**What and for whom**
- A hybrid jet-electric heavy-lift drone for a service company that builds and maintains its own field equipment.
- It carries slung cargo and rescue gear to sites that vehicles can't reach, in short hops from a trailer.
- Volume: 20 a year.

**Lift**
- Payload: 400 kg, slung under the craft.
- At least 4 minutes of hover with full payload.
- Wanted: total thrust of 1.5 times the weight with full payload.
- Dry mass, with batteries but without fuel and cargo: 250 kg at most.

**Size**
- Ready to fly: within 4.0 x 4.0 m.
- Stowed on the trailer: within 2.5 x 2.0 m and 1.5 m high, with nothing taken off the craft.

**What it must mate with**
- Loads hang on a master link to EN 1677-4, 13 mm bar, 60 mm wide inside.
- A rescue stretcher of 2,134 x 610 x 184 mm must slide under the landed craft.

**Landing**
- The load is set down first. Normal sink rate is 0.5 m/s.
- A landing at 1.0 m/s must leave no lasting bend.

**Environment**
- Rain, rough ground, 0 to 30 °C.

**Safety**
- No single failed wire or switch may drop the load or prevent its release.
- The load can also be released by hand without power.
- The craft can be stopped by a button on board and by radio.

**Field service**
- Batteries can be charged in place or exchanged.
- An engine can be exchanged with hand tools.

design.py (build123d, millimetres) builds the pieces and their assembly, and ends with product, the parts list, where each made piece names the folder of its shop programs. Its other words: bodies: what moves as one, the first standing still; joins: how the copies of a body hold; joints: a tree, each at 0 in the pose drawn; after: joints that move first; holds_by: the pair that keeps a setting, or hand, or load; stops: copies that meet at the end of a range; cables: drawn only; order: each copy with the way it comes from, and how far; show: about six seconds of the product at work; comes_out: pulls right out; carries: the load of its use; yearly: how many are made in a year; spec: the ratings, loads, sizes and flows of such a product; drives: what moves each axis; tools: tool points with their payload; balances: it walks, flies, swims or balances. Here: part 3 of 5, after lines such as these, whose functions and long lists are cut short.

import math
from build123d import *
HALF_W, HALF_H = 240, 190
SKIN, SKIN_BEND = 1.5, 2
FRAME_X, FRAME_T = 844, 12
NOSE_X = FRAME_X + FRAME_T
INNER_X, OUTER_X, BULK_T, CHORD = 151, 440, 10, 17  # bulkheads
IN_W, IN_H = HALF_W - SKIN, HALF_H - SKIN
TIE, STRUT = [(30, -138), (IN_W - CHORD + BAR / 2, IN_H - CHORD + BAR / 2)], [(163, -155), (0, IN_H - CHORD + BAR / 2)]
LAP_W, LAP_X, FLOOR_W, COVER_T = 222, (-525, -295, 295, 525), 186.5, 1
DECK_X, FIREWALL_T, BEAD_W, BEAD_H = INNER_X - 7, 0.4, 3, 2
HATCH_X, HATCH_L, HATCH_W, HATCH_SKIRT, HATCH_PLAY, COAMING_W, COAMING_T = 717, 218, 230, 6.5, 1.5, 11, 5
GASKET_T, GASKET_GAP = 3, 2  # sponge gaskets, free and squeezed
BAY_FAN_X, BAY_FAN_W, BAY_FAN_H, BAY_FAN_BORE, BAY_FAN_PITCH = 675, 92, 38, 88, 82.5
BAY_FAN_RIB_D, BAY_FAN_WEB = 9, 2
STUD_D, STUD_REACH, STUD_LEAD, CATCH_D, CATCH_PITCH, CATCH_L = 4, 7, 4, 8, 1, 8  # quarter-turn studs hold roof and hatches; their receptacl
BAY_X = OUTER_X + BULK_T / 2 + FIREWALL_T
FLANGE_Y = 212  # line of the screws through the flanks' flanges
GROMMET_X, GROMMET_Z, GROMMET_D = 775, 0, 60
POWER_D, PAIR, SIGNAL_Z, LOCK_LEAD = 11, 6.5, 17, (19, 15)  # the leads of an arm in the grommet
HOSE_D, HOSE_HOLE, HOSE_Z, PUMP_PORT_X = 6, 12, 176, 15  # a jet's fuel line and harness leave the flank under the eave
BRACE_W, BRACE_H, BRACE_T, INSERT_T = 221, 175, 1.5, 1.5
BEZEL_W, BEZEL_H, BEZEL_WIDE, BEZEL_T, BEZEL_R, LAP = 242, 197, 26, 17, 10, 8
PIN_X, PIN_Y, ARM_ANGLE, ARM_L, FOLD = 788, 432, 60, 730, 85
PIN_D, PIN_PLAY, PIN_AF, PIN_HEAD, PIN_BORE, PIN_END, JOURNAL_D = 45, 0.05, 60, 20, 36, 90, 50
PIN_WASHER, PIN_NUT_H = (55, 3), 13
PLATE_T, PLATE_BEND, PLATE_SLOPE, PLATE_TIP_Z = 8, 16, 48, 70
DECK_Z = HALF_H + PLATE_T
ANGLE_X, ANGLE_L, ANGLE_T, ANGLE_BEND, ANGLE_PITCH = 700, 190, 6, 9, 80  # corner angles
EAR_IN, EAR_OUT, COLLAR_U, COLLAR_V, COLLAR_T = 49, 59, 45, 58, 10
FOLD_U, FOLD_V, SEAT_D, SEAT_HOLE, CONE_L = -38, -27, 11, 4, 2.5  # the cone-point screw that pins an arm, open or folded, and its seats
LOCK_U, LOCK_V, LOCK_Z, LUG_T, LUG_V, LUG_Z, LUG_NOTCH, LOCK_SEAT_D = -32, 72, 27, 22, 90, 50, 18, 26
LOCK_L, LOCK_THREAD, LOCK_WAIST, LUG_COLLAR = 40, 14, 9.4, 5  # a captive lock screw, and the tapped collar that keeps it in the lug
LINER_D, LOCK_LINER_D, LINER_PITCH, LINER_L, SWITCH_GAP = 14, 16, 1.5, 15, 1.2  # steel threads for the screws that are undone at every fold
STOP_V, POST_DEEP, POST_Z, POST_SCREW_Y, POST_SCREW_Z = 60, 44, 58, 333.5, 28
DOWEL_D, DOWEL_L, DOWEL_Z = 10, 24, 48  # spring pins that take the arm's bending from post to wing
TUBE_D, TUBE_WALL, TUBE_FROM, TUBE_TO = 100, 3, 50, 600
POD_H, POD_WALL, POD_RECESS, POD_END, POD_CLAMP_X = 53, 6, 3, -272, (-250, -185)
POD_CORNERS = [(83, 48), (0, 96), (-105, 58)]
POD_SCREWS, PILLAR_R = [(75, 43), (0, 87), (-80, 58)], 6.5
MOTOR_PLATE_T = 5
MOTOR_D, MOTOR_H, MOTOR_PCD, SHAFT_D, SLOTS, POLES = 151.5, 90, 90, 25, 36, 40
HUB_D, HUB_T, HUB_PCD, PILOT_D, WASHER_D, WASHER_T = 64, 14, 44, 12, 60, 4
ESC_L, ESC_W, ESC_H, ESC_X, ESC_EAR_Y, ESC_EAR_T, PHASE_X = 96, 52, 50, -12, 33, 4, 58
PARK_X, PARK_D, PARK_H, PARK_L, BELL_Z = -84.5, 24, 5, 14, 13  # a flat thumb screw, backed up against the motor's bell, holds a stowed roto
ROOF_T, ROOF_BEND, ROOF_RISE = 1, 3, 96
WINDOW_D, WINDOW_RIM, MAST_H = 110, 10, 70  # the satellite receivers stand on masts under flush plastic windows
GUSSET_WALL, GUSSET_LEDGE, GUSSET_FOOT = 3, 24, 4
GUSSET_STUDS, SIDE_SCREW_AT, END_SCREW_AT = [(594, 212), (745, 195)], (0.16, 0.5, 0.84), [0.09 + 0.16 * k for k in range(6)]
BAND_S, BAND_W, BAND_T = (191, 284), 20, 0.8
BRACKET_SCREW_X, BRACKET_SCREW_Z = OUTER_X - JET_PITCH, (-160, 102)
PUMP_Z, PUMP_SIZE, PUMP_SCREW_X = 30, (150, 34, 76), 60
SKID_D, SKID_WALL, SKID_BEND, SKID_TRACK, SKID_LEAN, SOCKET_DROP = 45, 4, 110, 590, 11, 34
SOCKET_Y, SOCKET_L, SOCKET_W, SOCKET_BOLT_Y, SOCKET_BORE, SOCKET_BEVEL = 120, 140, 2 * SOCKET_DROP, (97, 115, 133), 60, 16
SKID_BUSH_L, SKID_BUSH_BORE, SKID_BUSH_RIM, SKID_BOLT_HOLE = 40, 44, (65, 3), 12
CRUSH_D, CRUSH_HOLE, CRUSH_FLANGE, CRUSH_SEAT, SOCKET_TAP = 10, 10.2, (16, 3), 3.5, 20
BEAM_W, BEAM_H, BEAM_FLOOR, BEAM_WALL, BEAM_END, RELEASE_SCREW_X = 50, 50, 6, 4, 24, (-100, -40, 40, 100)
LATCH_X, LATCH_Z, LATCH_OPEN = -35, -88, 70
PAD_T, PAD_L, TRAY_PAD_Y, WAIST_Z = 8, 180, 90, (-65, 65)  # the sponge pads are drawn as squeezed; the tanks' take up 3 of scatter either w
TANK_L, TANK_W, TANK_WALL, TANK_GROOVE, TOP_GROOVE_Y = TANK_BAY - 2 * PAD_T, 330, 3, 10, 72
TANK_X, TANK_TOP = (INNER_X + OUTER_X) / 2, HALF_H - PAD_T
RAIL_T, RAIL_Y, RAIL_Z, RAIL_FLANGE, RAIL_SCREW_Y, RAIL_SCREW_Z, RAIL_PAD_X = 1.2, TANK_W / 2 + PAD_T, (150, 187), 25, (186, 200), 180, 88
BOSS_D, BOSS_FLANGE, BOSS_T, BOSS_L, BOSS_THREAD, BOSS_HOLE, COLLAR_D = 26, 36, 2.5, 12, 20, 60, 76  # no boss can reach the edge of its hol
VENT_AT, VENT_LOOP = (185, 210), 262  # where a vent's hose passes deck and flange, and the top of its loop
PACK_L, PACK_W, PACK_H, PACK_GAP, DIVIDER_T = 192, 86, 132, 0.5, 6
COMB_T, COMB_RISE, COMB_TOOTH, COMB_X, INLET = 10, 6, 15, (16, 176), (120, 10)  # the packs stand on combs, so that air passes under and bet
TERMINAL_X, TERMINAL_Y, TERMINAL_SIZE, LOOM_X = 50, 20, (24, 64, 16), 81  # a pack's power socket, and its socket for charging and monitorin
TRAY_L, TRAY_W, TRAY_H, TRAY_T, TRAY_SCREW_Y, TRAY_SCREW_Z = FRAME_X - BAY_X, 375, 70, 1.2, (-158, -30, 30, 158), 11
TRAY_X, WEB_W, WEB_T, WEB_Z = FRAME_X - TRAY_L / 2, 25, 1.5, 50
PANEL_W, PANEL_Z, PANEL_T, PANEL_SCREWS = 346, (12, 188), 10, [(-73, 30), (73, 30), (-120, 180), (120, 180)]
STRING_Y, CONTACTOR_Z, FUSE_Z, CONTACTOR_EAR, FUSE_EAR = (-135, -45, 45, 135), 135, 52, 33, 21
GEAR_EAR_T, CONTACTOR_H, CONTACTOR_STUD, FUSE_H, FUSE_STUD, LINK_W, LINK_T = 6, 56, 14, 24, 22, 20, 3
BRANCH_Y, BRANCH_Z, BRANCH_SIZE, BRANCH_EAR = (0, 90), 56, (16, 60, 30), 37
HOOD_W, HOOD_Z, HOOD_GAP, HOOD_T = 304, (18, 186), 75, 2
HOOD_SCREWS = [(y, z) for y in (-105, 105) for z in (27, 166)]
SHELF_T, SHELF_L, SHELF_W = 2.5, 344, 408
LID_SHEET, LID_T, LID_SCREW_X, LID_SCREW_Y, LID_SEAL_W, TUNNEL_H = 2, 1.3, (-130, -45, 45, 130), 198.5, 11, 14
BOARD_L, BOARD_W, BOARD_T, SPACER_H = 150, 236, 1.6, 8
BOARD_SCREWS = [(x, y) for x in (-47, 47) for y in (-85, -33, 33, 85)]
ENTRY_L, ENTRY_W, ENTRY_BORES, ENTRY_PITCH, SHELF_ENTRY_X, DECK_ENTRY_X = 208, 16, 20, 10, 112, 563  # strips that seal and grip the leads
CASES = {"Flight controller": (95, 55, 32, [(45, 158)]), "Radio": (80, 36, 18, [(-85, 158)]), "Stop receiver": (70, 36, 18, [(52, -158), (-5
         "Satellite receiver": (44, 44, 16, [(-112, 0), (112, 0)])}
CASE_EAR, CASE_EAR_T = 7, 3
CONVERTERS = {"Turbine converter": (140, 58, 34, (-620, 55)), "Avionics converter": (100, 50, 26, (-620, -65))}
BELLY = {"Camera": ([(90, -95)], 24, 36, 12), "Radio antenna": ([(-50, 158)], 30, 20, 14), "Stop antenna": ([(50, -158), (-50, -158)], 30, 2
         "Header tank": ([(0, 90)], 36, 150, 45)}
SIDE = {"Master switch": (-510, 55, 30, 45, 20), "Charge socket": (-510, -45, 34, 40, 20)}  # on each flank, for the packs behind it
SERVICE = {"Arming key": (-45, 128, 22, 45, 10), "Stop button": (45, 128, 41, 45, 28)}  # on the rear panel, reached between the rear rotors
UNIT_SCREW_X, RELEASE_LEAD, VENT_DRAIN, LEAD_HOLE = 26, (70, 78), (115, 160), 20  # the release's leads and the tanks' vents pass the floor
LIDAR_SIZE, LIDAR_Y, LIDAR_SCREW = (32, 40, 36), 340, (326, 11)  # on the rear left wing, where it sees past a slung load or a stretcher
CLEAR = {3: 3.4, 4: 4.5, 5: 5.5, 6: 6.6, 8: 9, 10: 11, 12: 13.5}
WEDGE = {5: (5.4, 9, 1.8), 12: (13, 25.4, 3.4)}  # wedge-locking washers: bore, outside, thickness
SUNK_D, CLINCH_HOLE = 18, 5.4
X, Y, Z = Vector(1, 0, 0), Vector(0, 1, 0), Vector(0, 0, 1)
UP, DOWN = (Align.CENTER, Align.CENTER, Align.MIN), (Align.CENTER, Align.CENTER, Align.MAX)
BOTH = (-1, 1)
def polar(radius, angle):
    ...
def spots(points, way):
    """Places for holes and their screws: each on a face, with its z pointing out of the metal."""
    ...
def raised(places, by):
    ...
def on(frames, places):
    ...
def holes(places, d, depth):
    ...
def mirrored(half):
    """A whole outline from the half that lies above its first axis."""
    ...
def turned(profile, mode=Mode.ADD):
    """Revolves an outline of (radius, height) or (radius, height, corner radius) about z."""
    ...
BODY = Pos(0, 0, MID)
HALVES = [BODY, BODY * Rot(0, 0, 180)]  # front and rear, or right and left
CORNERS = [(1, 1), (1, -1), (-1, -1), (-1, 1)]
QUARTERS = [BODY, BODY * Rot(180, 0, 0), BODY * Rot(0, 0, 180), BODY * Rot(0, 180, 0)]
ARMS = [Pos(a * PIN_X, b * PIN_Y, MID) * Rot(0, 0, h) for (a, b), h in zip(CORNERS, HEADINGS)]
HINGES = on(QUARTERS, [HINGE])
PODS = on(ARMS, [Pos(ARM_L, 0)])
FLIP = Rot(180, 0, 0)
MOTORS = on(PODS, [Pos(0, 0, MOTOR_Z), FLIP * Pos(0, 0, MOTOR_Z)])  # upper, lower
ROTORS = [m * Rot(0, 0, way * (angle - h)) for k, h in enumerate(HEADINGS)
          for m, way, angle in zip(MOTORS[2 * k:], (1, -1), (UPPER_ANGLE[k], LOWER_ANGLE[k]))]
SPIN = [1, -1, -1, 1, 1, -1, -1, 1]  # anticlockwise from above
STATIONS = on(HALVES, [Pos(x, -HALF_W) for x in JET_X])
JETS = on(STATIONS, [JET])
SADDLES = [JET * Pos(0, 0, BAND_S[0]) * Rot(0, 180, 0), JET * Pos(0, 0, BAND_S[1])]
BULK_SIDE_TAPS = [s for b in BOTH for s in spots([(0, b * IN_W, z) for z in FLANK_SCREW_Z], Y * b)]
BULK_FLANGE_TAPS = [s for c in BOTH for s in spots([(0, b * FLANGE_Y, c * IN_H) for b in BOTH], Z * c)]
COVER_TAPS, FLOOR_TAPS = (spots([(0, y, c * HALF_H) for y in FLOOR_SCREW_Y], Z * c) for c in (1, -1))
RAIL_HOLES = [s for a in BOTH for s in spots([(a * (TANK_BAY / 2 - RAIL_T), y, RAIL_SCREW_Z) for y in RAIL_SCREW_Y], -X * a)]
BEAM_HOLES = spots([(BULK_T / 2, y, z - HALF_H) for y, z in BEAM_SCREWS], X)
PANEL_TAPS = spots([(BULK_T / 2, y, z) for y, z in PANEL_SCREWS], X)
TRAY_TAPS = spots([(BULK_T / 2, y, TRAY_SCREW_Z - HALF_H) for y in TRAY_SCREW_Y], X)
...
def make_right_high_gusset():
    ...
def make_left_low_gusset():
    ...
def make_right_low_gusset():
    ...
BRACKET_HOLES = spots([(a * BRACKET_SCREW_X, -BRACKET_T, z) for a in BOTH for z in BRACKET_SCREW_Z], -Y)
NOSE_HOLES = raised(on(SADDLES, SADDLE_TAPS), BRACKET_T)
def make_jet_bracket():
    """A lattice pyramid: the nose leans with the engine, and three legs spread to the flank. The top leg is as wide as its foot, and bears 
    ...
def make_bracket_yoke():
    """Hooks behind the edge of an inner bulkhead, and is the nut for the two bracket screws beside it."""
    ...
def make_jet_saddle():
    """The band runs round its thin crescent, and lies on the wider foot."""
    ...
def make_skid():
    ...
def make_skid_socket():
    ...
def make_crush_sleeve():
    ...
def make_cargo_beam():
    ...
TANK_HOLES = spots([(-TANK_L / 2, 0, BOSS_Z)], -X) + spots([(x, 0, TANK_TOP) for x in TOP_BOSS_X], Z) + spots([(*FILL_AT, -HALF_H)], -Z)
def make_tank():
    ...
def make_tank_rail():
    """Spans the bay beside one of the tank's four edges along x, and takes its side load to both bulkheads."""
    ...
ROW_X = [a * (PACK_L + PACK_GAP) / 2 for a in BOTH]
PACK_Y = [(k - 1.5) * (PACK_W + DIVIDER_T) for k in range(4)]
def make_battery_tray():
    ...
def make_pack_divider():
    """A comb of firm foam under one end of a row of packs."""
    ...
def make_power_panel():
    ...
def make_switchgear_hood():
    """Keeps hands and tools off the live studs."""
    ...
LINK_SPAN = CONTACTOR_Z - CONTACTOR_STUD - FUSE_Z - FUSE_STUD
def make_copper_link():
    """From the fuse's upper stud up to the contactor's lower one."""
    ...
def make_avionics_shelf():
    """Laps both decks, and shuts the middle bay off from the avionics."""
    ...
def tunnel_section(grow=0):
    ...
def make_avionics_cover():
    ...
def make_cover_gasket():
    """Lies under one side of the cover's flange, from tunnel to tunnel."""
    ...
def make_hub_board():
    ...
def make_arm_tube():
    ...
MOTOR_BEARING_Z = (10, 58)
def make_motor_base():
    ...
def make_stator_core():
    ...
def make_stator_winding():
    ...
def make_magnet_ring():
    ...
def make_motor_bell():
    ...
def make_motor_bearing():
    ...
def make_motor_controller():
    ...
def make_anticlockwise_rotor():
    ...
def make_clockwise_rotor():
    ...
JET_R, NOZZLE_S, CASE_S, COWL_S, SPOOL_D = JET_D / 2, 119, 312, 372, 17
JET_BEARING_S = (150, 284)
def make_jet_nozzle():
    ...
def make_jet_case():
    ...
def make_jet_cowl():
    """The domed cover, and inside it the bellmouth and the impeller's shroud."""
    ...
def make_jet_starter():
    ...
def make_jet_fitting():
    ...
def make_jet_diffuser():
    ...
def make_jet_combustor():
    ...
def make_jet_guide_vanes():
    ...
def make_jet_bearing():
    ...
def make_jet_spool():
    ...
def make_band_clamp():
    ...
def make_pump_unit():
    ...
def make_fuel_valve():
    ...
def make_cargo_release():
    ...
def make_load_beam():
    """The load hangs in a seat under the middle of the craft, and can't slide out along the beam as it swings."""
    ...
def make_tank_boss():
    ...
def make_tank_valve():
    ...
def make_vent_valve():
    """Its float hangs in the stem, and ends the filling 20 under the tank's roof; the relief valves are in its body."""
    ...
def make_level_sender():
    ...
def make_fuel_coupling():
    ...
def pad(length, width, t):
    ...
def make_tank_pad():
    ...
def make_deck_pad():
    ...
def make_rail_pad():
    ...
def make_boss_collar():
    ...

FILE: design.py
def make_tray_pad():
    return pad(22, 75, TRAY_L / 2 - TRAY_T - PACK_L - PACK_GAP / 2)


def make_bay_fan():
    with BuildPart() as fan:
        with Locations((BAY_FAN_X, 0, 0), (BAY_FAN_X, 0, 4 - BAY_FAN_H)):
            Box(BAY_FAN_W, BAY_FAN_W, 4, align=DOWN)
        fillet(fan.edges().filter_by(Axis.Z), 5)
        with Locations((BAY_FAN_X, 0, -BAY_FAN_H / 2)):
            with GridLocations(BAY_FAN_PITCH, BAY_FAN_PITCH, 2, 2):
                Cylinder(BAY_FAN_RIB_D / 2, BAY_FAN_H)  # a rib round each screw joins the flanges, and takes the screw's squeeze
            for turn in (45, 135):
                Box(BAY_FAN_PITCH * 2 ** 0.5, BAY_FAN_WEB, BAY_FAN_H, rotation=(0, 0, turn))
            Cylinder(BAY_FAN_W / 2 - 0.5, BAY_FAN_H)
            Cylinder(BAY_FAN_BORE / 2, BAY_FAN_H, mode=Mode.SUBTRACT)
            Cylinder(20, BAY_FAN_H)
            with PolarLocations(29, 7):
                Box(26, 1.5, 26, rotation=(50, 0, 0))
        with Locations((BAY_FAN_X, 0, -2)):
            with PolarLocations(32, 4):
                Box(26, 3, 4)
        holes(spots(BAY_FAN_SCREWS, Z), CLEAR[4], BAY_FAN_H)
    return fan.part


def make_header_tank():
    """Its filter's bowl hangs through the floor, and is unscrewed from below."""
    *_, hole, high, bowl = BELLY["Header tank"]
    with BuildPart() as header:
        turned([(0, -bowl), (hole / 2 - 0.5, -bowl, 5), (hole / 2 - 0.5, 0), (36, 0), (36, 12), (34, 12), (34, high - 20), (36, high - 20), (36, high, 3), (0, high)])
        turned([(0, 12), (32, 12), (32, high - 20), (0, high - 20)], Mode.SUBTRACT)
        holes(spots([(0, 0, high)], Z), 4, 21)
        holes(spots([(a * UNIT_SCREW_X, 0, 0) for a in BOTH], -Z), 4, 10)
    return header.part


def make_flanged_unit(name):  # its lens, key, knob or button stands out through the wall
    *_, hole, high, nose = {**BELLY, **SIDE, **SERVICE}[name]
    with BuildPart() as unit:
        with BuildSketch():
            RectangleRounded(2 * UNIT_SCREW_X + 14, max(38, hole + 6), 6)
        extrude(amount=10)
        Box(38, 34, high, align=UP)
        turned([(0, 0), (hole / 2 - 0.5, 0), (hole / 2 - 0.5, -nose, 2), (0, -nose)])
        holes(spots([(a * UNIT_SCREW_X, 0, 0) for a in BOTH], -Z), 4, 10)
    return unit.part


def make_height_sensor():
    deep, _, high = LIDAR_SIZE
    with BuildPart() as lidar:
        with Locations((deep / 2, -LIDAR_Y)):
            Box(*LIDAR_SIZE)
            with Locations((0, -6, -high / 2)):
                Cylinder(11, 6, align=DOWN)
        holes(raised(LIDAR_TAPS, deep - FRAME_T), CLEAR[4], deep)
    return lidar.part


def make_battery_pack():
    with BuildPart() as pack:
        Box(PACK_L, PACK_W, PACK_H, align=UP)
        chamfer(pack.edges(), 3)
        with Locations((TERMINAL_X, 0, PACK_H)):
            Box(*TERMINAL_SIZE, align=UP)  # keyed anti-spark socket
        with Locations((LOOM_X, 0, PACK_H)):
            Box(16, 30, 10, align=UP)
        # A webbing loop to lift it by
        with BuildSketch(Plane.XZ) as loop:
            with Locations((0, PACK_H)):
                RectangleRounded(72, 56, 14)
                RectangleRounded(68, 52, 12, mode=Mode.SUBTRACT)
        extrude(loop.sketch, amount=10, both=True)
    return pack.part


def make_battery_strap():
    y, top, wall = PACK_Y[-1] + PACK_W / 2, TRAY_T + COMB_RISE + PACK_H, TRAY_W / 2
    half = [(y, top), (y, WEB_Z + 0.5), (wall + WEB_T, WEB_Z + 0.5), (wall + WEB_T, WEB_Z + 14), (wall, WEB_Z + 14), (wall, WEB_Z + 2),
            (y + WEB_T, WEB_Z + 2), (y + WEB_T, top + WEB_T)]
    with BuildPart() as strap:
        with BuildSketch(Plane.YZ):
            Polygon(*half, *[(-a, b) for a, b in half[::-1]], align=None)
        extrude(amount=WEB_W / 2, both=True)
        with Locations((0, 0, top)):
            Box(WEB_W + 8, 44, 10, align=UP)  # cam buckle
    return strap.part


def studs(pitch, high):
    with Locations(*[(0, a * pitch, high) for a in BOTH]):
        Cylinder(4, 14, align=UP)

def make_contactor():
    with BuildPart() as contactor:
        with BuildSketch():
            SlotOverall(2 * CONTACTOR_EAR + 14, 18)
        extrude(amount=GEAR_EAR_T)
        turned([(0, 0), (27, 0), (27, CONTACTOR_H, 2), (0, CONTACTOR_H)])
        studs(CONTACTOR_STUD, CONTACTOR_H)
        with BuildSketch(Plane.XY.offset(CONTACTOR_H)):
            with Locations((0, CONTACTOR_STUD)):
                RegularPolygon(7.5, 6)
        extrude(amount=9)
        holes(spots([(a * CONTACTOR_EAR, 0, GEAR_EAR_T) for a in BOTH], Z), CLEAR[5], GEAR_EAR_T)
    return contactor.part


def make_fuse():
    with BuildPart() as fuse:
        with BuildSketch():
            SlotOverall(2 * FUSE_EAR + 14, 14)
        extrude(amount=GEAR_EAR_T)
        Box(26, 2 * FUSE_STUD + 24, FUSE_H, align=UP)
        Box(18, 18, FUSE_H + 9, align=UP)
        studs(FUSE_STUD, FUSE_H)
        with BuildSketch(Plane.XY.offset(FUSE_H)):
            with Locations((0, -FUSE_STUD)):
                RegularPolygon(7.5, 6)
        extrude(amount=9)
        holes(spots([(a * FUSE_EAR, 0, GEAR_EAR_T) for a in BOTH], Z), CLEAR[5], GEAR_EAR_T)
    return fuse.part


def make_branch_fuse():
    with BuildPart() as holder:
        with BuildSketch():
            SlotOverall(2 * BRANCH_EAR + 12, 12, rotation=90)
        extrude(amount=GEAR_EAR_T)
        Box(*BRANCH_SIZE, align=UP)
        holes(spots([(0, c * BRANCH_EAR, GEAR_EAR_T) for c in BOTH], Z), CLEAR[4], GEAR_EAR_T)
    return holder.part


def make_cased_unit(name):
    length, width, high, _ = CASES[name]
    with BuildPart() as unit:
        Box(length, width, high, align=UP)
        fillet(unit.edges().filter_by(Axis.Z), 5)
        chamfer(unit.faces().sort_by(Axis.Z)[-1].edges(), 1.5)
        with BuildSketch():
            SlotOverall(length + 2 * CASE_EAR + 12, 14)
        extrude(amount=CASE_EAR_T)
        holes(spots([(a * (length / 2 + CASE_EAR), 0, CASE_EAR_T) for a in BOTH], Z), CLEAR[3], CASE_EAR_T)
    return unit.part


def make_converter(name):
    length, width, high, _ = CONVERTERS[name]
    with BuildPart() as unit:
        Box(length, width, high, align=UP)
        fillet(unit.edges().filter_by(Axis.Z), 5)
        chamfer(unit.faces().sort_by(Axis.Z)[-1].edges(), 1.5)
        holes(spots([(a * (length / 2 - 10), 0, 0) for a in BOTH], -Z), 4, 10)
    return unit.part


SWITCH_FACE = LOCK_L - LUG_T - WEDGE[12][2] + SWITCH_GAP  # it answers only when the screw is home in the post


def make_lock_switch():
    with BuildPart() as switch:
        turned([(0, -SWITCH_FACE), (4, -SWITCH_FACE), (4, -POST_DEEP - 8), (0, -POST_DEEP - 8)])
        with BuildSketch(Plane.XY.offset(-POST_DEEP)):
            RegularPolygon(7.5, 6)
        extrude(amount=-4)
    return switch.part


def grommet(hole, lip, bore=0, leads=()):  # a rubber wall with a tight bore for each lead
    r, mouth = hole / 2, [1] * bool(bore)
    with BuildPart() as ring:
        turned([(bore / 2, 2, *mouth), (r + lip, 2, 1), (r + lip, 0), (r, 0), (r, -SKIN), (r + lip, -SKIN), (r + lip, -SKIN - 2, 1), (bore / 2, -SKIN - 2, *mouth)])
        for d, x, y in leads:
            holes(spots([(x, y, 2)], Z), d, SKIN + 4)
    return ring.part


def make_grommet():
    return grommet(GROMMET_D, 4, leads=[(d, a * x, y) for a in BOTH for d, x, y in ((POWER_D, PAIR, -PAIR), (POWER_D, PAIR, PAIR), (5, PAIR, SIGNAL_Z), (3, *LOCK_LEAD))])


def make_floor_grommet():
    return grommet(LEAD_HOLE, 1.5, bore=HOSE_D)


def barbed_grommet(wall):  # pushed in from outside until its barb catches
    r, bore = HOSE_HOLE / 2, HOSE_D / 2
    with BuildPart() as ring:
        turned([(bore, 2, 1), (r + 1.5, 2, 1), (r + 1.5, 0), (r, 0), (r, -wall), (r + 0.8, -wall), (r - 1, -wall - 4), (bore, -wall - 4)])
    return ring.part


def make_hose_grommet():
    return barbed_grommet(SKIN)


def make_deck_grommet():
    return barbed_grommet(COVER_T)


def entry(wall):  # a split rubber strip with a row of membranes, each pierced by one lead
    with BuildPart() as strip:
        with BuildSketch(Plane.XY.offset(2), Plane.XY.offset(-wall)):
            SlotOverall(ENTRY_L + 3, ENTRY_W + 3, rotation=90)
        extrude(amount=-2)
        with BuildSketch():
            SlotOverall(ENTRY_L, ENTRY_W, rotation=90)
        extrude(amount=-wall)
        with GridLocations(0, ENTRY_PITCH, 1, ENTRY_BORES):
            Cylinder(3.5, 12, mode=Mode.SUBTRACT)
    return strip.part


def make_deck_entry():
    return entry(COVER_T)


def make_shelf_entry():
    return entry(SHELF_T)


def make_cover_entry():  # the same, lying on the shelf: it fills a tunnel of the cover, which lifts off the leads
    with BuildPart() as strip:
        extrude(tunnel_section(), amount=-LID_SEAL_W)
        split(bisect_by=Plane.XY.offset(-GASKET_GAP))
        holes(spots([(0, (k - (ENTRY_BORES - 1) / 2) * ENTRY_PITCH, TUNNEL_H / 2) for k in range(ENTRY_BORES)], X), 7, LID_SEAL_W)
    return strip.part


def make_skid_bush():  # the tube stretches its bore, and so presses it into the socket
    bore, r, rim, t = SKID_BUSH_BORE / 2, SOCKET_BORE / 2, SKID_BUSH_RIM[0] / 2, SKID_BUSH_RIM[1]
    with BuildPart() as bush:
        turned([(bore, -SKID_BUSH_L), (r - 1, -SKID_BUSH_L), (r, 1 - SKID_BUSH_L), (r, 0), (rim, 0), (rim, t), (bore + 1, t), (bore, t - 1)])
    return bush.part


# ---------------------------------------------------------------- bought: fasteners
def socket_screw(d, length, head, key):
    with BuildPart() as screw:
        turned([(0, -length), (0.4 * d, -length), (d / 2, 0.1 * d - length), (d / 2, 0), *head, (0, head[-1][1])])
        with BuildSketch(Plane.XY.offset(head[-1][1])):
            RegularPolygon(key / 2, 6, major_radius=False)
        extrude(amount=-head[-1][1] / 2, mode=Mode.SUBTRACT)
    return screw.part


def cap_screw(d, length):  # ISO 4762
    across, key = {4: (7, 3), 5: (8.5, 4), 6: (10, 5), 8: (13, 6), 10: (16, 8), 12: (18, 10)}[d]
    return socket_screw(d, length, [(across / 2, 0), (across / 2, 0.9 * d), (0.45 * across, d)], key)


def button_screw(d, length):  # ISO 7380
    across, key = {3: (5.7, 2), 4: (7.6, 2.5), 5: (9.5, 3), 6: (10.5, 4), 8: (14, 5)}[d]
    return socket_screw(d, length, [(across / 2, 0), (across / 2, 0.08 * d), (0.44 * across, 0.25 * d), (0.6 * key, 0.55 * d)], key)


def sunk_screw(d, length):  # ISO 10642
    with BuildPart() as screw:
        turned([(0, -length), (0.4 * d, -length), (d / 2, 0.1 * d - length), (d / 2, -0.62 * d), (1.12 * d, 0), (0, 0)])
        with BuildSketch():
            RegularPolygon(2.5, 6, major_radius=False)
        extrude(amount=-3, mode=Mode.SUBTRACT)
    return screw.part


def make_lock_screw():  # its shank is waisted, so that it stays in the lug
    with BuildPart() as screw:
        add(cap_screw(12, LOCK_L))
        turned([(LOCK_WAIST / 2, -1), (6, 0), (7, 0), (7, LOCK_THREAD - LOCK_L), (6, LOCK_THREAD - LOCK_L), (LOCK_WAIST / 2, LOCK_THREAD + 1 - LOCK_L)], Mode.SUBTRACT)
    return screw.part


FOLD_L = 20
FOLD_SEATED = EAR_OUT - (SEAT_D - 10) / 2 - CONE_L + FOLD_L  # its cone bears in the ear before its head meets the plate


def make_fold_screw():
    with BuildPart() as screw:
        add(cap_screw(10, FOLD_L))
        turned([(5 - CONE_L, -FOLD_L), (6, -FOLD_L), (6, CONE_L - FOLD_L), (5, CONE_L - FOLD_L)], Mode.SUBTRACT)
    return screw.part


def make_park_screw():  # DIN 653
    with BuildPart() as screw:
        turned([(0, -PARK_L), (2.4, -PARK_L), (3, 0.6 - PARK_L), (3, 0), (PARK_D / 2, 0), (PARK_D / 2, PARK_H), (0, PARK_H)])
    return screw.part


def make_lock_insert():
    return washer(12, LOCK_LINER_D, LINER_L)


def make_fold_insert():
    return washer(10, LINER_D, PLATE_T)


def quarter_turn_stud(grip):
    r, length = STUD_D / 2, grip + STUD_REACH
    with BuildPart() as stud:
        turned([(0, -length), (r - 0.5, -length), (r, 0.5 - length), (r, 0), (4.5, 0), (4.5, 0.8), (2.5, 2.2), (0, 2.2)])
        with Locations((0, 0, 2.2)):
            Box(9, 1.2, 1.2, align=DOWN, mode=Mode.SUBTRACT)
    return stud.part


STUD_GRIPS = {"Gusset stud": GUSSET_FOOT, "Hatch stud": COVER_T + GASKET_GAP}


def make_gusset_stud():
    return quarter_turn_stud(STUD_GRIPS["Gusset stud"])


def make_hatch_stud():
    return quarter_turn_stud(STUD_GRIPS["Hatch stud"])


def make_stud_receptacle():
    return washer(STUD_D, CATCH_D, CATCH_L)


def make_cowl_insert():  # INSERT M4x6
    with BuildPart() as insert:
        turned([(2, -6), (2.5, -6), (2.5, 0), (2, 0)])
    return insert.part


def make_clinch_nut():  # CLINCH M4
    with BuildPart() as nut:
        turned([(2, -0.9), (CLINCH_HOLE / 2, -0.9), (CLINCH_HOLE / 2, 0), (3.95, 0), (3.95, 2), (2, 2)])
    return nut.part


def make_roof_screw():  # TAPPING 2.9x9.5
    with BuildPart() as screw:
        turned([(0, -9.5), (0.3, -9.5), (1.45, -7.2), (1.45, 0), (2.75, 0), (2.75, 1.4), (1.8, 2.4), (0, 2.4)])
    return screw.part


def make_locknut():  # ISO 7040 M8
    with BuildPart() as nut:
        with BuildSketch():
            RegularPolygon(6.5, 6, major_radius=False)
        extrude(amount=6.8)
        Cylinder(6, 9.2, align=UP)
        Cylinder(4, 9.2, align=UP, mode=Mode.SUBTRACT)
    return nut.part


def washer(bore, outside, t):
    with BuildPart() as ring:
        turned([(bore / 2, 0), (outside / 2, 0), (outside / 2, t), (bore / 2, t)])
    return ring.part


def make_hub_washer():
    return washer(*WEDGE[5])


def make_lock_washer():
    return washer(*WEDGE[12])


def make_pin_washer():  # DIN 988
    return washer(PIN_D, *PIN_WASHER)


def make_post_dowel():  # ISO 8748, as driven in
    r = DOWEL_D / 2
    with BuildPart() as pin:
        turned([(3, 0), (r - 0.3, 0), (r, -1.5), (r, 1.5 - DOWEL_L), (r - 0.3, -DOWEL_L), (3, -DOWEL_L)])
    return pin.part


def make_pin_nut():  # M45 x 1.5 with a nylon insert
    with BuildPart() as ring:
        turned([(PIN_D / 2, 0), (32.5, 0), (32.5, 8), (28, 9), (28, PIN_NUT_H, 1.5), (PIN_D / 2, PIN_NUT_H)])
        with PolarLocations(32.5, 6):
            Box(6, 6, 18, mode=Mode.SUBTRACT)
    return ring.part


def make_lifting_eye():  # DIN 580 M8, long shank
    with BuildPart() as eye:
        turned([(0, -28), (4, -28), (4, 0), (10, 0), (10, 3), (7, 6), (0, 6)])
        with Locations((0, 0, 18.2)):
            Torus(14, 4, rotation=(90, 0, 0))
    return eye.part


SPACERS = {"Board spacer": (3, 5.5, SPACER_H, 5), "Mast spacer": (3, 5.5, MAST_H, 5), "Hood spacer": (5, 10, HOOD_GAP, 8)}  # thread, flats, length, stud


def spacer(d, flats, length, stud):
    with BuildPart() as post:
        with BuildSketch():
            RegularPolygon(flats / 2, 6, major_radius=False)
        extrude(amount=length)
        Cylinder(d / 2, stud, align=DOWN)
        holes(spots([(0, 0, length)], Z), d, stud + 1)
    return post.part


def make_board_spacer():
    return spacer(*SPACERS["Board spacer"])


def make_mast_spacer():
    return spacer(*SPACERS["Mast spacer"])


def make_hood_spacer():
    return spacer(*SPACERS["Hood spacer"])


# ---------------------------------------------------------------- where each copy goes
FLANKS = on(HALVES, [Pos(0, -HALF_W)])
INNERS, OUTERS, FRAMES = (on(HALVES, [Pos(x, 0)]) for x in (INNER_X, OUTER_X, FRAME_X))
NOSES = on(HALVES, [Pos(NOSE_X, 0)])
PLATES = on(QUARTERS, [Pos(PIN_X, PIN_Y)])
ANGLES = on(QUARTERS, [Pos(ANGLE_X, IN_W, IN_H), Pos(ANGLE_X, IN_W, -IN_H) * Rot(0, 180, 0)])
ROOF = BODY * Pos(0, 0, DECK_Z)
ENDS = [Pos(), Rot(0, 0, 180)]
ROOF_ENDS = on([ROOF], ENDS)
FLOOR, FLOOR_TOP, SHELF = (BODY * Pos(0, 0, z) for z in (-HALF_H - SKIN, -HALF_H, HALF_H + COVER_T))
DECKS, COAMINGS, HATCHES = (on(HALVES, [Pos(0, 0, HALF_H + z)]) for z in (0, COVER_T, COVER_T + COAMING_T + GASKET_GAP))
LID = SHELF * Pos(0, 0, SHELF_T + GASKET_GAP)
SOCKETS = on(HALVES, [Pos(a * OUTER_X, SOCKET_Y, -HALF_H - SKIN) for a in BOTH])
TANKS = on(HALVES, [Pos(TANK_X, 0)])
RAILS = on(TANKS, [Pos(), FLIP, Rot(0, 0, 180), Rot(0, 180, 0)])
TRAYS = on(HALVES, [Pos(TRAY_X, 0, -HALF_H)])
PANELS = on(HALVES, [Plane.YZ.offset(BAY_X).location])
LINKS = on(PANELS, [Pos(y, FUSE_Z + FUSE_STUD, PANEL_T + FUSE_H) for y in STRING_Y])
PUMPS = on(STATIONS, [Pos(0, SKIN, PUMP_Z)])
BOARD = SHELF * Pos(0, 0, SHELF_T + SPACER_H)
HUBS = [r * Pos(0, 0, MOTOR_H) if k % 2 == 0 else r * Pos(0, 0, MOTOR_H + HUB_T) * FLIP for k, r in enumerate(ROTORS)]
WASHERS = raised(ROTORS, MOTOR_H + HUB_T)
FITTINGS = [(*polar(63, a), COWL_S) for a in (158, 88)]  # starter lead and fuel
FOLD_SEATS = [hinge * spots([(FOLD_U, FOLD_V, a * b * PLATE_TIP_Z)], Z * a * b)[0] for hinge, (a, b) in zip(HINGES, CORNERS)]  # under the lower plates
HUB_SEATS = on(WASHERS, spots([(x, y, WASHER_T) for x, y in HUB_SCREWS], Z))
BRANCH_FUSES = on(PANELS, [Pos(y, BRANCH_Z, PANEL_T) for y in BRANCH_Y])
BOSSES = [on(TANKS, [hole * Pos(0, 0, BOSS_T)]) for hole in TANK_HOLES]
LAP_NUTS = on(FLANKS, [s for c in BOTH for s in spots([(x, HALF_W - FLANGE_Y, c * IN_H) for x in LAP_X], -Z * c)])
ROOF_STUDS = on(ROOF_ENDS, spots([(x, b * y) for x, y in GUSSET_STUDS for b in BOTH], Z))
COWLS = raised(HATCHES, COVER_T)
EYES = [BODY * Pos(a * ANGLE_X, b * FLANGE_Y, DECK_Z) for a, b in CORNERS]
EYES_BELOW = [BODY * Pos(a * ANGLE_X, b * FLANGE_Y, -DECK_Z) * FLIP for a, b in CORNERS]


def pads(bar, a):
    """On that face of a bulkhead, along the lower part of both its slanted bars."""
    ends = [[Vector(a * BULK_T / 2, b * y, z) for y, z in bar] for b in BOTH]
    return [Plane(origin=low, x_dir=X * a, z_dir=high - low).location * Pos(0, 0, PAD_L / 2 + 20) for low, high in ends]


def in_flanks(x, z):
    return on(FLANKS, [Plane(origin=(x, SKIN, z), x_dir=X, z_dir=Y).location])


AT = {
    "Flank": FLANKS, "Floor": [FLOOR], "Inner bulkhead": INNERS, "Outer bulkhead": OUTERS, "End frame": FRAMES,
    "Flank screw": raised(on(INNERS + OUTERS, BULK_SIDE_TAPS), SKIN), "End screw": raised(on(FRAMES, FRAME_FLANK_TAPS), SKIN),
    "Floor screw": raised(on(INNERS, FLOOR_TAPS) + on(FRAMES, FRAME_FLOOR_TAPS) + raised(on(INNERS + OUTERS, BULK_FLANGE_TAPS[:2]), SKIN), SKIN),
    "Firewall": on(OUTERS, [Pos(BULK_T / 2, 0)]), "Deck": DECKS, "Battery hatch": HATCHES, "Flange nut": LAP_NUTS, "Seam sealant": DECKS,
    "Cover screw": raised(on(OUTERS, COVER_TAPS) + on(FRAMES, FRAME_DECK_TAPS) + raised(on(INNERS + OUTERS, BULK_FLANGE_TAPS[2:]), SKIN), COVER_T),
    "Lap screw": on([FLOOR], spots(LAP_SCREWS, -Z)) + on([SHELF], spots(LAP_SCREWS, Z)),
    "Coaming": COAMINGS, "Coaming screw": on(DECKS, spots(COAMING_SCREWS, -Z)), "Hatch gasket": HATCHES, "Hatch stud": on(COWLS, spots(HATCH_STUDS, Z)),
    "Stud receptacle": raised(ROOF_STUDS + on(raised(COAMINGS, COAMING_T), spots(HATCH_STUDS, Z)), -CATCH_L),
    "Bay fan": HATCHES, "Fan cowl": COWLS, "Cowl insert": on(COWLS, spots(BAY_FAN_SCREWS, -Z)), "Fan screw": on(raised(HATCHES, -BAY_FAN_H), spots(BAY_FAN_SCREWS, -Z)),
    "Grommet": on(FLANKS, [Plane.XZ * Pos(a * GROMMET_X, GROMMET_Z) for a in BOTH]), "Hose grommet": on(FLANKS, [Plane.XZ * Pos(*p) for p in HOSE_HOLES]),
    "Floor grommet": on([FLOOR_TOP], [Pos(*p) for p in FLOOR_LEADS]), "Deck grommet": on(DECKS, [Pos(*VENT_AT, COVER_T)]),
    "Deck entry": on(DECKS, [Pos(DECK_ENTRY_X, 0, COVER_T)]), "Shelf entry": [SHELF * Pos(a * SHELF_ENTRY_X, 0, SHELF_T) for a in BOTH],
    "End insert": NOSES[:1], "Service panel": NOSES[1:], "Cross brace": on(NOSES, [Pos(INSERT_T, 0)]),
    **{f"{length} bezel": on(NOSES, [Pos(), FLIP]) for length in ("Inner", "Side", "Outer")},
    "Bezel screw": raised(on(FRAMES, BEZEL_TAPS), BEZEL_T),
    "Corner angle": ANGLES, "Angle screw": raised(on(ANGLES, ANGLE_TAPS[2:]), SKIN),
    "Hinge plate": PLATES, "Mirrored hinge plate": PLATES,
    "Deck screw": on(PLATES, PLATE_M6[:2] + reflected(PLATE_M6[:2], 1, -1)), "Wing screw": on(PLATES, PLATE_M6[2:] + reflected(PLATE_M6[2:], 1, -1)),
    "Lifting eye": EYES, "Corner bolt": EYES_BELOW, "Corner nut": on(EYES + EYES_BELOW, [Pos(0, 0, -PLATE_T - SKIN - ANGLE_T) * FLIP]),
    "Lock post": on(HINGES, [POST]), "Post screw": on(FRAMES, POST_HOLES), "Post dowel": on(FRAMES, DOWEL_HOLES),
    "Lock insert": on(HINGES, on([POST], raised(LOCK_TAPS, -LINER_L))), "Lock switch": on(HINGES, on([POST], LOCK_TAPS)),
    "Hinge pin": ARMS, "Pin washer": on(ARMS, [FLIP * Pos(0, 0, PLATE_TIP_Z)]), "Pin nut": on(ARMS, [FLIP * Pos(0, 0, PLATE_TIP_Z + PIN_WASHER[1])]),
    "Root sleeve": HINGES, "Hinge bush": on(HINGES, [Pos(0, 0, EAR_OUT), FLIP * Pos(0, 0, EAR_OUT)]),
    "Hinge journal": on(HINGES, [Pos(), FLIP]),
    "Lock washer": on(HINGES, LUG_HOLES), "Lock screw": raised(on(HINGES, LUG_HOLES), WEDGE[12][2]),
    "Fold insert": raised(FOLD_SEATS, -PLATE_T), "Fold screw": raised(FOLD_SEATS, FOLD_SEATED - PLATE_TIP_Z),
    "Arm tube": on(ARMS, [Pos(TUBE_FROM, 0)]), "Tube key": on(ARMS, [Pos(u, 0) for u in KEY_U]), "Pod": PODS,
    "Air baffle": on(PODS, [Pos(POD_CORNERS[2][0] + POD_WALL, 0)]), "Park screw": on(MOTORS, PARK_TAP),
    "Clamp screw": [s for hinge, pod in zip(HINGES, PODS) for s in on([hinge], ROOT_CLAMPS) + on([pod], POD_CLAMPS)],
    "Motor plate": MOTORS, "Plate screw": on(MOTORS, spots(mirrored(POD_SCREWS), Z)),
    "Motor base": MOTORS, "Stator core": MOTORS, "Stator winding": MOTORS, "Motor bearing": on(MOTORS, [Pos(0, 0, z) for z in MOTOR_BEARING_Z]),
    "Motor bell": ROTORS, "Magnet ring": ROTORS, "Motor screw": on(MOTORS, spots([(x, y, -MOTOR_PLATE_T) for x, y in MOTOR_FEET], -Z)),
    "Motor controller": on(MOTORS, [Pos(ESC_X, 0, -MOTOR_PLATE_T) * FLIP]), "Controller screw": raised(on(MOTORS, ESC_TAPS), ESC_EAR_T),
    "Anticlockwise rotor": [h for h, way in zip(HUBS, SPIN) if way > 0], "Clockwise rotor": [h for h, way in zip(HUBS, SPIN) if way < 0],
    "Rotor washer": WASHERS, "Hub washer": HUB_SEATS, "Rotor screw": raised(HUB_SEATS, WEDGE[5][2]),
    "Roof": [ROOF], "Left high gusset": ROOF_ENDS, "Right high gusset": ROOF_ENDS, "Left low gusset": ROOF_ENDS, "Right low gusset": ROOF_ENDS,
    "Roof window": on([ROOF], [Pos(*p, ROOF_RISE - ROOF_T) for p in RECEIVERS]),
    "Roof screw": on([ROOF], ROOF_SCREWS), "Gusset stud": raised(ROOF_STUDS, GUSSET_FOOT),
    "Jet bracket": STATIONS, "Bracket screw": on(STATIONS, BRACKET_HOLES),
    "Bracket yoke": on(FLANKS, [Pos(a * INNER_X, SKIN, z) for a in BOTH for z in BRACKET_SCREW_Z]),
    "Jet saddle": on(STATIONS, SADDLES), "Saddle screw": on(STATIONS, NOSE_HOLES),
    "Band clamp": on(JETS, [Pos(0, 0, s) for s in BAND_S]),
    "Jet case": JETS, "Jet cowl": JETS, "Jet nozzle": JETS, "Jet starter": JETS, "Jet diffuser": JETS, "Jet combustor": JETS, "Jet guide vanes": JETS,
    "Jet spool": JETS, "Jet bearing": on(JETS, [Pos(0, 0, s) for s in JET_BEARING_S]), "Jet fitting": on(JETS, spots(FITTINGS, Z)),
    "Pump unit": PUMPS, "Pump screw": on(STATIONS, spots([(a * PUMP_SCREW_X, 0, PUMP_Z) for a in BOTH], -Y)),
    "Fuel valve": on(PUMPS, [Pos(0, PUMP_SIZE[1] / 2, -PUMP_SIZE[2] / 2)]),
    "Skid": on(ENDS, [Pos(0, SKID_TRACK)]), "Skid socket": SOCKETS, "Crush sleeve": on(SOCKETS, SOCKET_HOLES), "Socket bolt": raised(on(SOCKETS, SOCKET_HOLES), CRUSH_FLANGE[1]),
    "Skid bush": on(SOCKETS, [s for b in BOTH for s in spots([(0, b * SOCKET_L / 2, -SOCKET_DROP)], Y * b)]),
    "Cargo beam": [FLOOR_TOP], "Beam screw": on(INNERS, BEAM_HOLES),
    "Cargo release": [FLOOR], "Load beam": [FLOOR * Pos(LATCH_X, 0, LATCH_Z)], "Release screw": on([FLOOR_TOP], spots([(x, 0, BEAM_FLOOR) for x in RELEASE_SCREW_X], Z)),
    "Tank": TANKS, "Tank boss": on(TANKS, TANK_HOLES), **dict(zip(("Tank valve", "Vent valve", "Level sender", "Fuel coupling"), BOSSES)),
    "Boss collar": on(TANKS, TANK_HOLES[1:3]), "Tank rail": RAILS, "Rail screw": on(RAILS, RAIL_HOLES),
    "Rail pad": on(RAILS, [Plane(origin=(a * RAIL_PAD_X, RAIL_Y, RAIL_Z[0] + 10.5), x_dir=-Y, z_dir=X).location for a in BOTH]),
    "Tank pad": on(INNERS, pads(TIE, 1)) + on(OUTERS, pads(STRUT, -1)),
    "Deck pad": on(DECKS, [Plane(origin=(TANK_X + a * (TANK_L / 2 - 25), b * 128, 0), x_dir=-Z, z_dir=Y).location for a, b in CORNERS]),
    "Tray pad": on(on(TRAYS, ENDS), [Pos(PACK_L + PACK_GAP / 2, b * TRAY_PAD_Y, 16) for b in BOTH]),
    "Pack divider": on(TRAYS, [Pos(a * x, 0, TRAY_T) for a in BOTH for x in COMB_X]),
    "Battery tray": TRAYS, "Tray screw": raised(raised(on(OUTERS, TRAY_TAPS), FIREWALL_T) + on(FRAMES, FRAME_TRAY_TAPS), TRAY_T),
    "Battery pack": on(TRAYS, [Pos(x, y, TRAY_T + COMB_RISE) * end for x, end in zip(ROW_X, ENDS) for y in PACK_Y]), "Battery strap": on(TRAYS, [Pos(x, 0) for x in ROW_X]),
    "Power panel": PANELS, "Panel screw": raised(on(OUTERS, PANEL_TAPS), FIREWALL_T + PANEL_T),
    "Contactor": on(PANELS, [Pos(y, CONTACTOR_Z, PANEL_T) for y in STRING_Y]), "Fuse": on(PANELS, [Pos(y, FUSE_Z, PANEL_T) for y in STRING_Y]),
    "Switchgear screw": on(PANELS, spots([(y, z, PANEL_T + GEAR_EAR_T) for y, z in SWITCHGEAR], Z)),
    "Copper link": LINKS, "Link nut": on(LINKS, [Pos(0, 0, LINK_T), Pos(0, LINK_SPAN, CONTACTOR_H - FUSE_H + LINK_T)]),
    "Branch fuse": BRANCH_FUSES, "Branch screw": on(BRANCH_FUSES, spots([(0, c * BRANCH_EAR, GEAR_EAR_T) for c in BOTH], Z)),
    "Switchgear hood": PANELS, "Hood spacer": on(PANELS, spots([(y, z, PANEL_T) for y, z in HOOD_SCREWS], Z)),
    "Hood screw": on(PANELS, spots([(y, z, PANEL_T + HOOD_GAP + HOOD_T) for y, z in HOOD_SCREWS], Z)),
    "Avionics shelf": [SHELF], "Shelf screw": raised(on(INNERS, COVER_TAPS), COVER_T + SHELF_T),
    "Avionics cover": [LID], "Cover gasket": on([SHELF * Pos(0, 0, SHELF_T)], ENDS), "Cover entry": on(on([LID], ENDS), [Pos(SHELF_L / 2, 0)]),
    "Lid screw": on([LID], spots([(*p, LID_T) for p in LID_SCREWS], Z)),
    **{name: [SHELF * Pos(x, y, SHELF_T + MAST_H * (places is RECEIVERS)) for x, y in places] for name, (_, _, _, places) in CASES.items()},

    "Mast spacer": on([SHELF], MAST_TAPS), "Case screw": raised(on([SHELF], CASE_TAPS[:-4] + raised(MAST_TAPS, MAST_H)), CASE_EAR_T),
    "Hub board": [BOARD], "Board spacer": on([SHELF], SPACER_TAPS), "Board screw": on([BOARD], spots([(x, y, BOARD_T) for x, y in BOARD_SCREWS], Z)),
    **{name: [FLOOR_TOP * Pos(*p) for p in places] for name, (places, *_) in BELLY.items()}, "Belly screw": on([FLOOR], spots(BELLY_SCREWS, -Z)),
    **{name: in_flanks(x, z) for name, (x, z, *_) in SIDE.items()}, **{name: in_flanks(*place) for name, (*_, place) in CONVERTERS.items()},
    "Unit screw": on(FLANKS, spots([(x, 0, z) for x, z in SIDE_UNIT_SCREWS], -Y)),
    **{name: [NOSES[1] * Plane(origin=(0, y, z), x_dir=Y, z_dir=-X).location] for name, (y, z, *_) in SERVICE.items()},
    "Service screw": on(NOSES[1:], spots([(INSERT_T, y, z) for y, z in SERVICE_SCREWS], X)),
    "Height sensor": NOSES[1:], "Sensor screw": on(FRAMES[1:], raised(LIDAR_TAPS, LIDAR_SIZE[0])),
}
# Head, thread and length of each screw. Those in tapped metal that have no locking washer are set with medium threadlocker, which has no join here
SCREWS = {
    "Flank screw": ("ISO7380", 5, 12), "End screw": ("ISO7380", 5, 12), "Floor screw": ("ISO7380", 5, 12), "Bezel screw": ("ISO7380", 4, 25), "Angle screw": ("ISO4762", 6, 8),
    "Deck screw": ("ISO7380", 6, 16), "Wing screw": ("ISO7380", 6, 20), "Corner bolt": ("ISO7380", 8, 30), "Post screw": ("ISO7380", 6, 25),
    "Clamp screw": ("ISO4762", 6, 25), "Plate screw": ("ISO4762", 5, 16), "Motor screw": ("ISO4762", 6, 14), "Controller screw": ("ISO4762", 4, 8),
    "Rotor screw": ("ISO4762", 5, 30), "Rail screw": ("ISO7380", 4, 10), "Bracket screw": ("ISO7380", 6, 16), "Saddle screw": ("ISO4762", 6, 16),
    "Pump screw": ("ISO7380", 4, 10), "Socket bolt": ("ISO4762", 6, 90), "Beam screw": ("ISO10642", 8, 25), "Release screw": ("ISO4762", 8, 25),
    "Cover screw": ("ISO7380", 5, 12), "Tray screw": ("ISO7380", 5, 10), "Panel screw": ("ISO7380", 5, 20), "Switchgear screw": ("ISO4762", 5, 14),
    "Branch screw": ("ISO4762", 4, 14), "Hood screw": ("ISO7380", 5, 10), "Lap screw": ("ISO7380", 4, 8), "Coaming screw": ("ISO7380", 4, 6),
    "Fan screw": ("ISO4762", 4, 45), "Unit screw": ("ISO7380", 4, 10), "Service screw": ("ISO7380", 4, 10), "Sensor screw": ("ISO4762", 4, 40),
    "Shelf screw": ("ISO7380", 5, 12), "Case screw": ("ISO7380", 3, 6), "Board screw": ("ISO7380", 3, 6), "Belly screw": ("ISO7380", 4, 10),
    "Lid screw": ("ISO7380", 3, 6),
}


def make_screw(name):
    head, d, length = SCREWS[name]
    return {"ISO4762": cap_screw, "ISO7380": button_screw, "ISO10642": sunk_screw}[head](d, length)


def placed(name, piece):
    return [place * piece for place in AT[name]]


if __name__ == "__main__":
    assembly = Compound(children=[
        *placed("Flank", make_flank()),  # Flank
        *placed("Floor", make_floor()),  # Floor
        *placed("Inner bulkhead", make_inner_bulkhead()),  # Inner bulkhead
        *placed("Outer bulkhead", make_outer_bulkhead()),  # Outer bulkhead
        *placed("End frame", make_end_frame()),  # End frame
        *placed("Flank screw", make_screw("Flank screw")),  # Flank screw
        *placed("End screw", make_screw("End screw")),  # End screw
        *placed("Floor screw", make_screw("Floor screw")),  # Floor screw
        *placed("Firewall", make_firewall()),  # Firewall
        *placed("Deck", make_deck()),  # Deck
        *placed("Battery hatch", make_battery_hatch()),  # Battery hatch
        *placed("Flange nut", make_clinch_nut()),  # Flange nut
        *placed("Cover screw", make_screw("Cover screw")),  # Cover screw
        *placed("Lap screw", make_screw("Lap screw")),  # Lap screw
        *placed("Seam sealant", make_seam_sealant()),  # Seam sealant
        *placed("Coaming", make_coaming()),  # Coaming
        *placed("Coaming screw", make_screw("Coaming screw")),  # Coaming screw
        *placed("Stud receptacle", make_stud_receptacle()),  # Stud receptacle
        *placed("Hatch gasket", make_hatch_gasket()),  # Hatch gasket
        *placed("Hatch stud", make_hatch_stud()),  # Hatch stud
        *placed("Bay fan", make_bay_fan()),  # Bay fan
        *placed("Fan cowl", make_fan_cowl()),  # Fan cowl
        *placed("Cowl insert", make_cowl_insert()),  # Cowl insert
        *placed("Fan screw", make_screw("Fan screw")),  # Fan screw
        *placed("Grommet", make_grommet()),  # Grommet
        *placed("Floor grommet", make_floor_grommet()),  # Floor grommet
        *placed("Hose grommet", make_hose_grommet()),  # Hose grommet
        *placed("Deck grommet", make_deck_grommet()),  # Deck grommet
        *placed("Deck entry", make_deck_entry()),  # Deck entry
        *placed("Shelf entry", make_shelf_entry()),  # Shelf entry
        *placed("End insert", make_end_insert()),  # End insert
        *placed("Service panel", make_service_panel()),  # Service panel
        *placed("Cross brace", make_cross_brace()),  # Cross brace
        *placed("Inner bezel", make_inner_bezel()),  # Inner bezel
        *placed("Side bezel", make_side_bezel()),  # Side bezel
        *placed("Outer bezel", make_outer_bezel()),  # Outer bezel
        *placed("Bezel screw", make_screw("Bezel screw")),  # Bezel screw
        *placed("Corner angle", make_corner_angle()),  # Corner angle
        *placed("Angle screw", make_screw("Angle screw")),  # Angle screw
        *placed("Hinge plate", make_hinge_plate()),  # Hinge plate
        *placed("Mirrored hinge plate", make_mirrored_hinge_plate()),  # Mirrored hinge plate
        *placed("Deck screw", make_screw("Deck screw")),  # Deck screw
        *placed("Wing screw", make_screw("Wing screw")),  # Wing screw
        *placed("Lifting eye", make_lifting_eye()),  # Lifting eye
        *placed("Corner bolt", make_screw("Corner bolt")),  # Corner bolt
        *placed("Corner nut", make_locknut()),  # Corner nut
        *placed("Lock post", make_lock_post()),  # Lock post
        *placed("Post screw", make_screw("Post screw")),  # Post screw
        *placed("Post dowel", make_post_dowel()),  # Post dowel
        *placed("Lock insert", make_lock_insert()),  # Lock insert
        *placed("Lock switch", make_lock_switch()),  # Lock switch
        *placed("Hinge pin", make_hinge_pin()),  # Hinge pin
        *placed("Pin washer", make_pin_washer()),  # Pin washer
        *placed("Pin nut", make_pin_nut()),  # Pin nut
        *placed("Root sleeve", make_root_sleeve()),  # Root sleeve
        *placed("Hinge bush", make_hinge_bush()),  # Hinge bush
        *placed("Hinge journal", make_hinge_journal()),  # Hinge journal
        *placed("Lock washer", make_lock_washer()),  # Lock washer
        *placed("Lock screw", make_lock_screw()),  # Lock screw
        *placed("Fold insert", make_fold_insert()),  # Fold insert
        *placed("Fold screw", make_fold_screw()),  # Fold screw
        *placed("Arm tube", make_arm_tube()),  # Arm tube
        *placed("Tube key", make_tube_key()),  # Tube key
        *placed("Pod", make_pod()),  # Pod
        *placed("Air baffle", make_air_baffle()),  # Air baffle
        *placed("Clamp screw", make_screw("Clamp screw")),  # Clamp screw
        *placed("Motor plate", make_motor_plate()),  # Motor plate
        *placed("Plate screw", make_screw("Plate screw")),  # Plate screw
        *placed("Park screw", make_park_screw()),  # Park screw
        *placed("Motor base", make_motor_base()),  # Motor base
        *placed("Stator core", make_stator_core()),  # Stator core
        *placed("Stator winding", make_stator_winding()),  # Stator winding
        *placed("Motor bearing", make_motor_bearing()),  # Motor bearing
        *placed("Motor bell", make_motor_bell()),  # Motor bell
        *placed("Magnet ring", make_magnet_ring()),  # Magnet ring
        *placed("Motor screw", make_screw("Motor screw")),  # Motor screw
        *placed("Motor controller", make_motor_controller()),  # Motor controller
        *placed("Controller screw", make_screw("Controller screw")),  # Controller screw
        *placed("Anticlockwise rotor", make_anticlockwise_rotor()),  # Anticlockwise rotor
        *placed("Clockwise rotor", make_clockwise_rotor()),  # Clockwise rotor
        *placed("Rotor washer", make_rotor_washer()),  # Rotor washer
        *placed("Hub washer", make_hub_washer()),  # Hub washer
        *placed("Rotor screw", make_screw("Rotor screw")),  # Rotor screw
        *placed("Roof", make_roof()),  # Roof
        *placed("Left high gusset", make_left_high_gusset()),  # Left high gusset
        *placed("Right high gusset", make_right_high_gusset()),  # Right high gusset
        *placed("Left low gusset", make_left_low_gusset()),  # Left low gusset
        *placed("Right low gusset", make_right_low_gusset()),  # Right low gusset
        *placed("Roof window", make_roof_window()),  # Roof window
        *placed("Roof screw", make_roof_screw()),  # Roof screw
        *placed("Gusset stud", make_gusset_stud()),  # Gusset stud
        *placed("Jet bracket", make_jet_bracket()),  # Jet bracket
        *placed("Bracket screw", make_screw("Bracket screw")),  # Bracket screw
        *placed("Bracket yoke", make_bracket_yoke()),  # Bracket yoke
        *placed("Jet saddle", make_jet_saddle()),  # Jet saddle
        *placed("Saddle screw", make_screw("Saddle screw")),  # Saddle screw
        *placed("Band clamp", make_band_clamp()),  # Band clamp
        *placed("Jet case", make_jet_case()),  # Jet case
        *placed("Jet cowl", make_jet_cowl()),  # Jet cowl
        *placed("Jet nozzle", make_jet_nozzle()),  # Jet nozzle
        *placed("Jet starter", make_jet_starter()),  # Jet starter
        *placed("Jet diffuser", make_jet_diffuser()),  # Jet diffuser
        *placed("Jet combustor", make_jet_combustor()),  # Jet combustor
        *placed("Jet guide vanes", make_jet_guide_vanes()),  # Jet guide vanes
        *placed("Jet spool", make_jet_spool()),  # Jet spool
        *placed("Jet bearing", make_jet_bearing()),  # Jet bearing
        *placed("Jet fitting", make_jet_fitting()),  # Jet fitting
        *placed("Pump unit", make_pump_unit()),  # Pump unit
        *placed("Pump screw", make_screw("Pump screw")),  # Pump screw
        *placed("Fuel valve", make_fuel_valve()),  # Fuel valve
        *placed("Skid", make_skid()),  # Skid
        *placed("Skid socket", make_skid_socket()),  # Skid socket
        *placed("Skid bush", make_skid_bush()),  # Skid bush
        *placed("Crush sleeve", make_crush_sleeve()),  # Crush sleeve
        *placed("Socket bolt", make_screw("Socket bolt")),  # Socket bolt
        *placed("Cargo beam", make_cargo_beam()),  # Cargo beam
        *placed("Beam screw", make_screw("Beam screw")),  # Beam screw
        *placed("Cargo release", make_cargo_release()),  # Cargo release
        *placed("Load beam", make_load_beam()),  # Load beam
        *placed("Release screw", make_screw("Release screw")),  # Release screw
        *placed("Tank", make_tank()),  # Tank
        *placed("Tank boss", make_tank_boss()),  # Tank boss
        *placed("Level sender", make_level_sender()),  # Level sender
        *placed("Tank valve", make_tank_valve()),  # Tank valve
        *placed("Vent valve", make_vent_valve()),  # Vent valve
        *placed("Fuel coupling", make_fuel_coupling()),  # Fuel coupling
        *placed("Tank pad", make_tank_pad()),  # Tank pad
        *placed("Tank rail", make_tank_rail()),  # Tank rail
        *placed("Rail screw", make_screw("Rail screw")),  # Rail screw
        *placed("Rail pad", make_rail_pad()),  # Rail pad
        *placed("Boss collar", make_boss_collar()),  # Boss collar
        *placed("Tray pad", make_tray_pad()),  # Tray pad
        *placed("Deck pad", make_deck_pad()),  # Deck pad
        *placed("Pack divider", make_pack_divider()),  # Pack divider
        *placed("Battery tray", make_battery_tray()),  # Battery tray
        *placed("Tray screw", make_screw("Tray screw")),  # Tray screw
        *placed("Battery pack", make_battery_pack()),  # Battery pack
        *placed("Battery strap", make_battery_strap()),  # Battery strap
        *placed("Power panel", make_power_panel()),  # Power panel
        *placed("Panel screw", make_screw("Panel screw")),  # Panel screw
        *placed("Contactor", make_contactor()),  # Contactor
        *placed("Fuse", make_fuse()),  # Fuse
        *placed("Switchgear screw", make_screw("Switchgear screw")),  # Switchgear screw
        *placed("Copper link", make_copper_link()),  # Copper link
        *placed("Link nut", make_locknut()),  # Link nut
        *placed("Branch fuse", make_branch_fuse()),  # Branch fuse
        *placed("Branch screw", make_screw("Branch screw")),  # Branch screw
        *placed("Switchgear hood", make_switchgear_hood()),  # Switchgear hood
        *placed("Hood spacer", make_hood_spacer()),  # Hood spacer
        *placed("Hood screw", make_screw("Hood screw")),  # Hood screw
        *placed("Avionics shelf", make_avionics_shelf()),  # Avionics shelf
        *placed("Shelf screw", make_screw("Shelf screw")),  # Shelf screw
        *placed("Avionics cover", make_avionics_cover()),  # Avionics cover
        *placed("Cover gasket", make_cover_gasket()),  # Cover gasket
        *placed("Cover entry", make_cover_entry()),  # Cover entry
        *placed("Lid screw", make_screw("Lid screw")),  # Lid screw
        *placed("Flight controller", make_cased_unit("Flight controller")),  # Flight controller
        *placed("Avionics converter", make_converter("Avionics converter")),  # Avionics converter
        *placed("Turbine converter", make_converter("Turbine converter")),  # Turbine converter
        *placed("Master switch", make_flanged_unit("Master switch")),  # Master switch
        *placed("Charge socket", make_flanged_unit("Charge socket")),  # Charge socket
        *placed("Unit screw", make_screw("Unit screw")),  # Unit screw
        *placed("Radio", make_cased_unit("Radio")),  # Radio
        *placed("Stop receiver", make_cased_unit("Stop receiver")),  # Stop receiver
        *placed("Satellite receiver", make_cased_unit("Satellite receiver")),  # Satellite receiver
        *placed("Mast spacer", make_mast_spacer()),  # Mast spacer
        *placed("Case screw", make_screw("Case screw")),  # Case screw
        *placed("Hub board", make_hub_board()),  # Hub board
        *placed("Board spacer", make_board_spacer()),  # Board spacer
        *placed("Board screw", make_screw("Board screw")),  # Board screw
        *placed("Height sensor", make_height_sensor()),  # Height sensor
        *placed("Sensor screw", make_screw("Sensor screw")),  # Sensor screw
        *placed("Camera", make_flanged_unit("Camera")),  # Camera
        *placed("Arming key", make_flanged_unit("Arming key")),  # Arming key
        *placed("Stop button", make_flanged_unit("Stop button")),  # Stop button
        *placed("Service screw", make_screw("Service screw")),  # Service screw
        *placed("Radio antenna", make_flanged_unit("Radio antenna")),  # Radio antenna
        *placed("Stop antenna", make_flanged_unit("Stop antenna")),  # Stop antenna
        *placed("Header tank", make_header_tank()),  # Header tank
        *placed("Belly screw", make_screw("Belly screw")),  # Belly screw
    ])

# ---------------------------------------------------------------- the product
BLACK, GRAPHITE, CARBON = "#1b1c1f paint", "#474c54 paint", "#15171c plastic"
SHEET, PLATE = "aluminium 5052-H32", "aluminium 6061-T6"
MADE = {
    "Flank": (SHEET, BLACK), "Floor": (SHEET, BLACK), "Inner bulkhead": (PLATE, "aluminium"), "Outer bulkhead": (PLATE, "aluminium"), "End frame": (PLATE, BLACK),
    "End insert": ("ASA", "#a3a584 plastic"), "Cross brace": (SHEET, BLACK), **{f"{length} bezel": ("PA12", "#26282c plastic") for length in ("Inner", "Side", "Outer")},
    "Deck": (SHEET, BLACK), "Battery hatch": (SHEET, BLACK), "Firewall": ("stainless steel 304", "stainless steel"), "Service panel": (SHEET, "#a3a584 paint"),
    "Tube key": ("stainless steel 304", "stainless steel"), "Air baffle": ("foam", "black rubber"),
    "Corner angle": (SHEET, "aluminium"), "Hinge plate": (SHEET, BLACK), "Mirrored hinge plate": (SHEET, BLACK), "Lock post": (PLATE, BLACK),
    "Hinge pin": ("aluminium 7075-T6", "aluminium"), "Hinge journal": ("stainless steel 303", "stainless steel"), "Hinge bush": ("phosphor bronze", "bronze"),
    # Both castings are heat-treated to T6 before they are machined, which is no step of their own here
    "Root sleeve": ("aluminium A356", "#2b2d32 paint"), "Pod": ("aluminium A356", GRAPHITE), "Motor plate": (PLATE, GRAPHITE), "Rotor washer": ("aluminium 7075-T6", BLACK),
    "Roof": (SHEET, "#7d889b paint"), **{f"{side} {length} gusset": ("PA12", "#35353a plastic") for side in ("Left", "Right") for length in ("high", "low")},
    "Roof window": ("PA12", "#7d889b paint"), "Switchgear hood": ("PC V0", "clear"), "Bracket yoke": (PLATE, "aluminium"),
    "Jet bracket": (SHEET, BLACK), "Jet saddle": (PLATE, BLACK), "Skid": (PLATE, "aluminium"), "Skid socket": (PLATE, BLACK), "Cargo beam": (PLATE, "aluminium"),
    "Crush sleeve": ("aluminium 7075-T6", "aluminium"), "Tank": ("HDPE", "#e4dfcf plastic"), "Tank rail": (SHEET, "aluminium"), "Battery tray": (SHEET, "aluminium"),
    "Pack divider": ("foam", "black rubber"), "Coaming": (PLATE, "aluminium"), "Fan cowl": ("PA12", "#26282c plastic"), "Avionics cover": ("ASA", "#26282c plastic"),
    "Hatch gasket": ("foam", "black rubber"), "Cover gasket": ("foam", "black rubber"),
    "Power panel": ("phenolic laminate", "#7a4a26 plastic"), "Copper link": ("copper", "copper"), "Avionics shelf": (SHEET, "aluminium"), "Hub board": ("FR4", "green"),
}
MOTOR = "brushless outrunner motor 151.5 x 90, 43 rpm/V, 100 V 200 A"
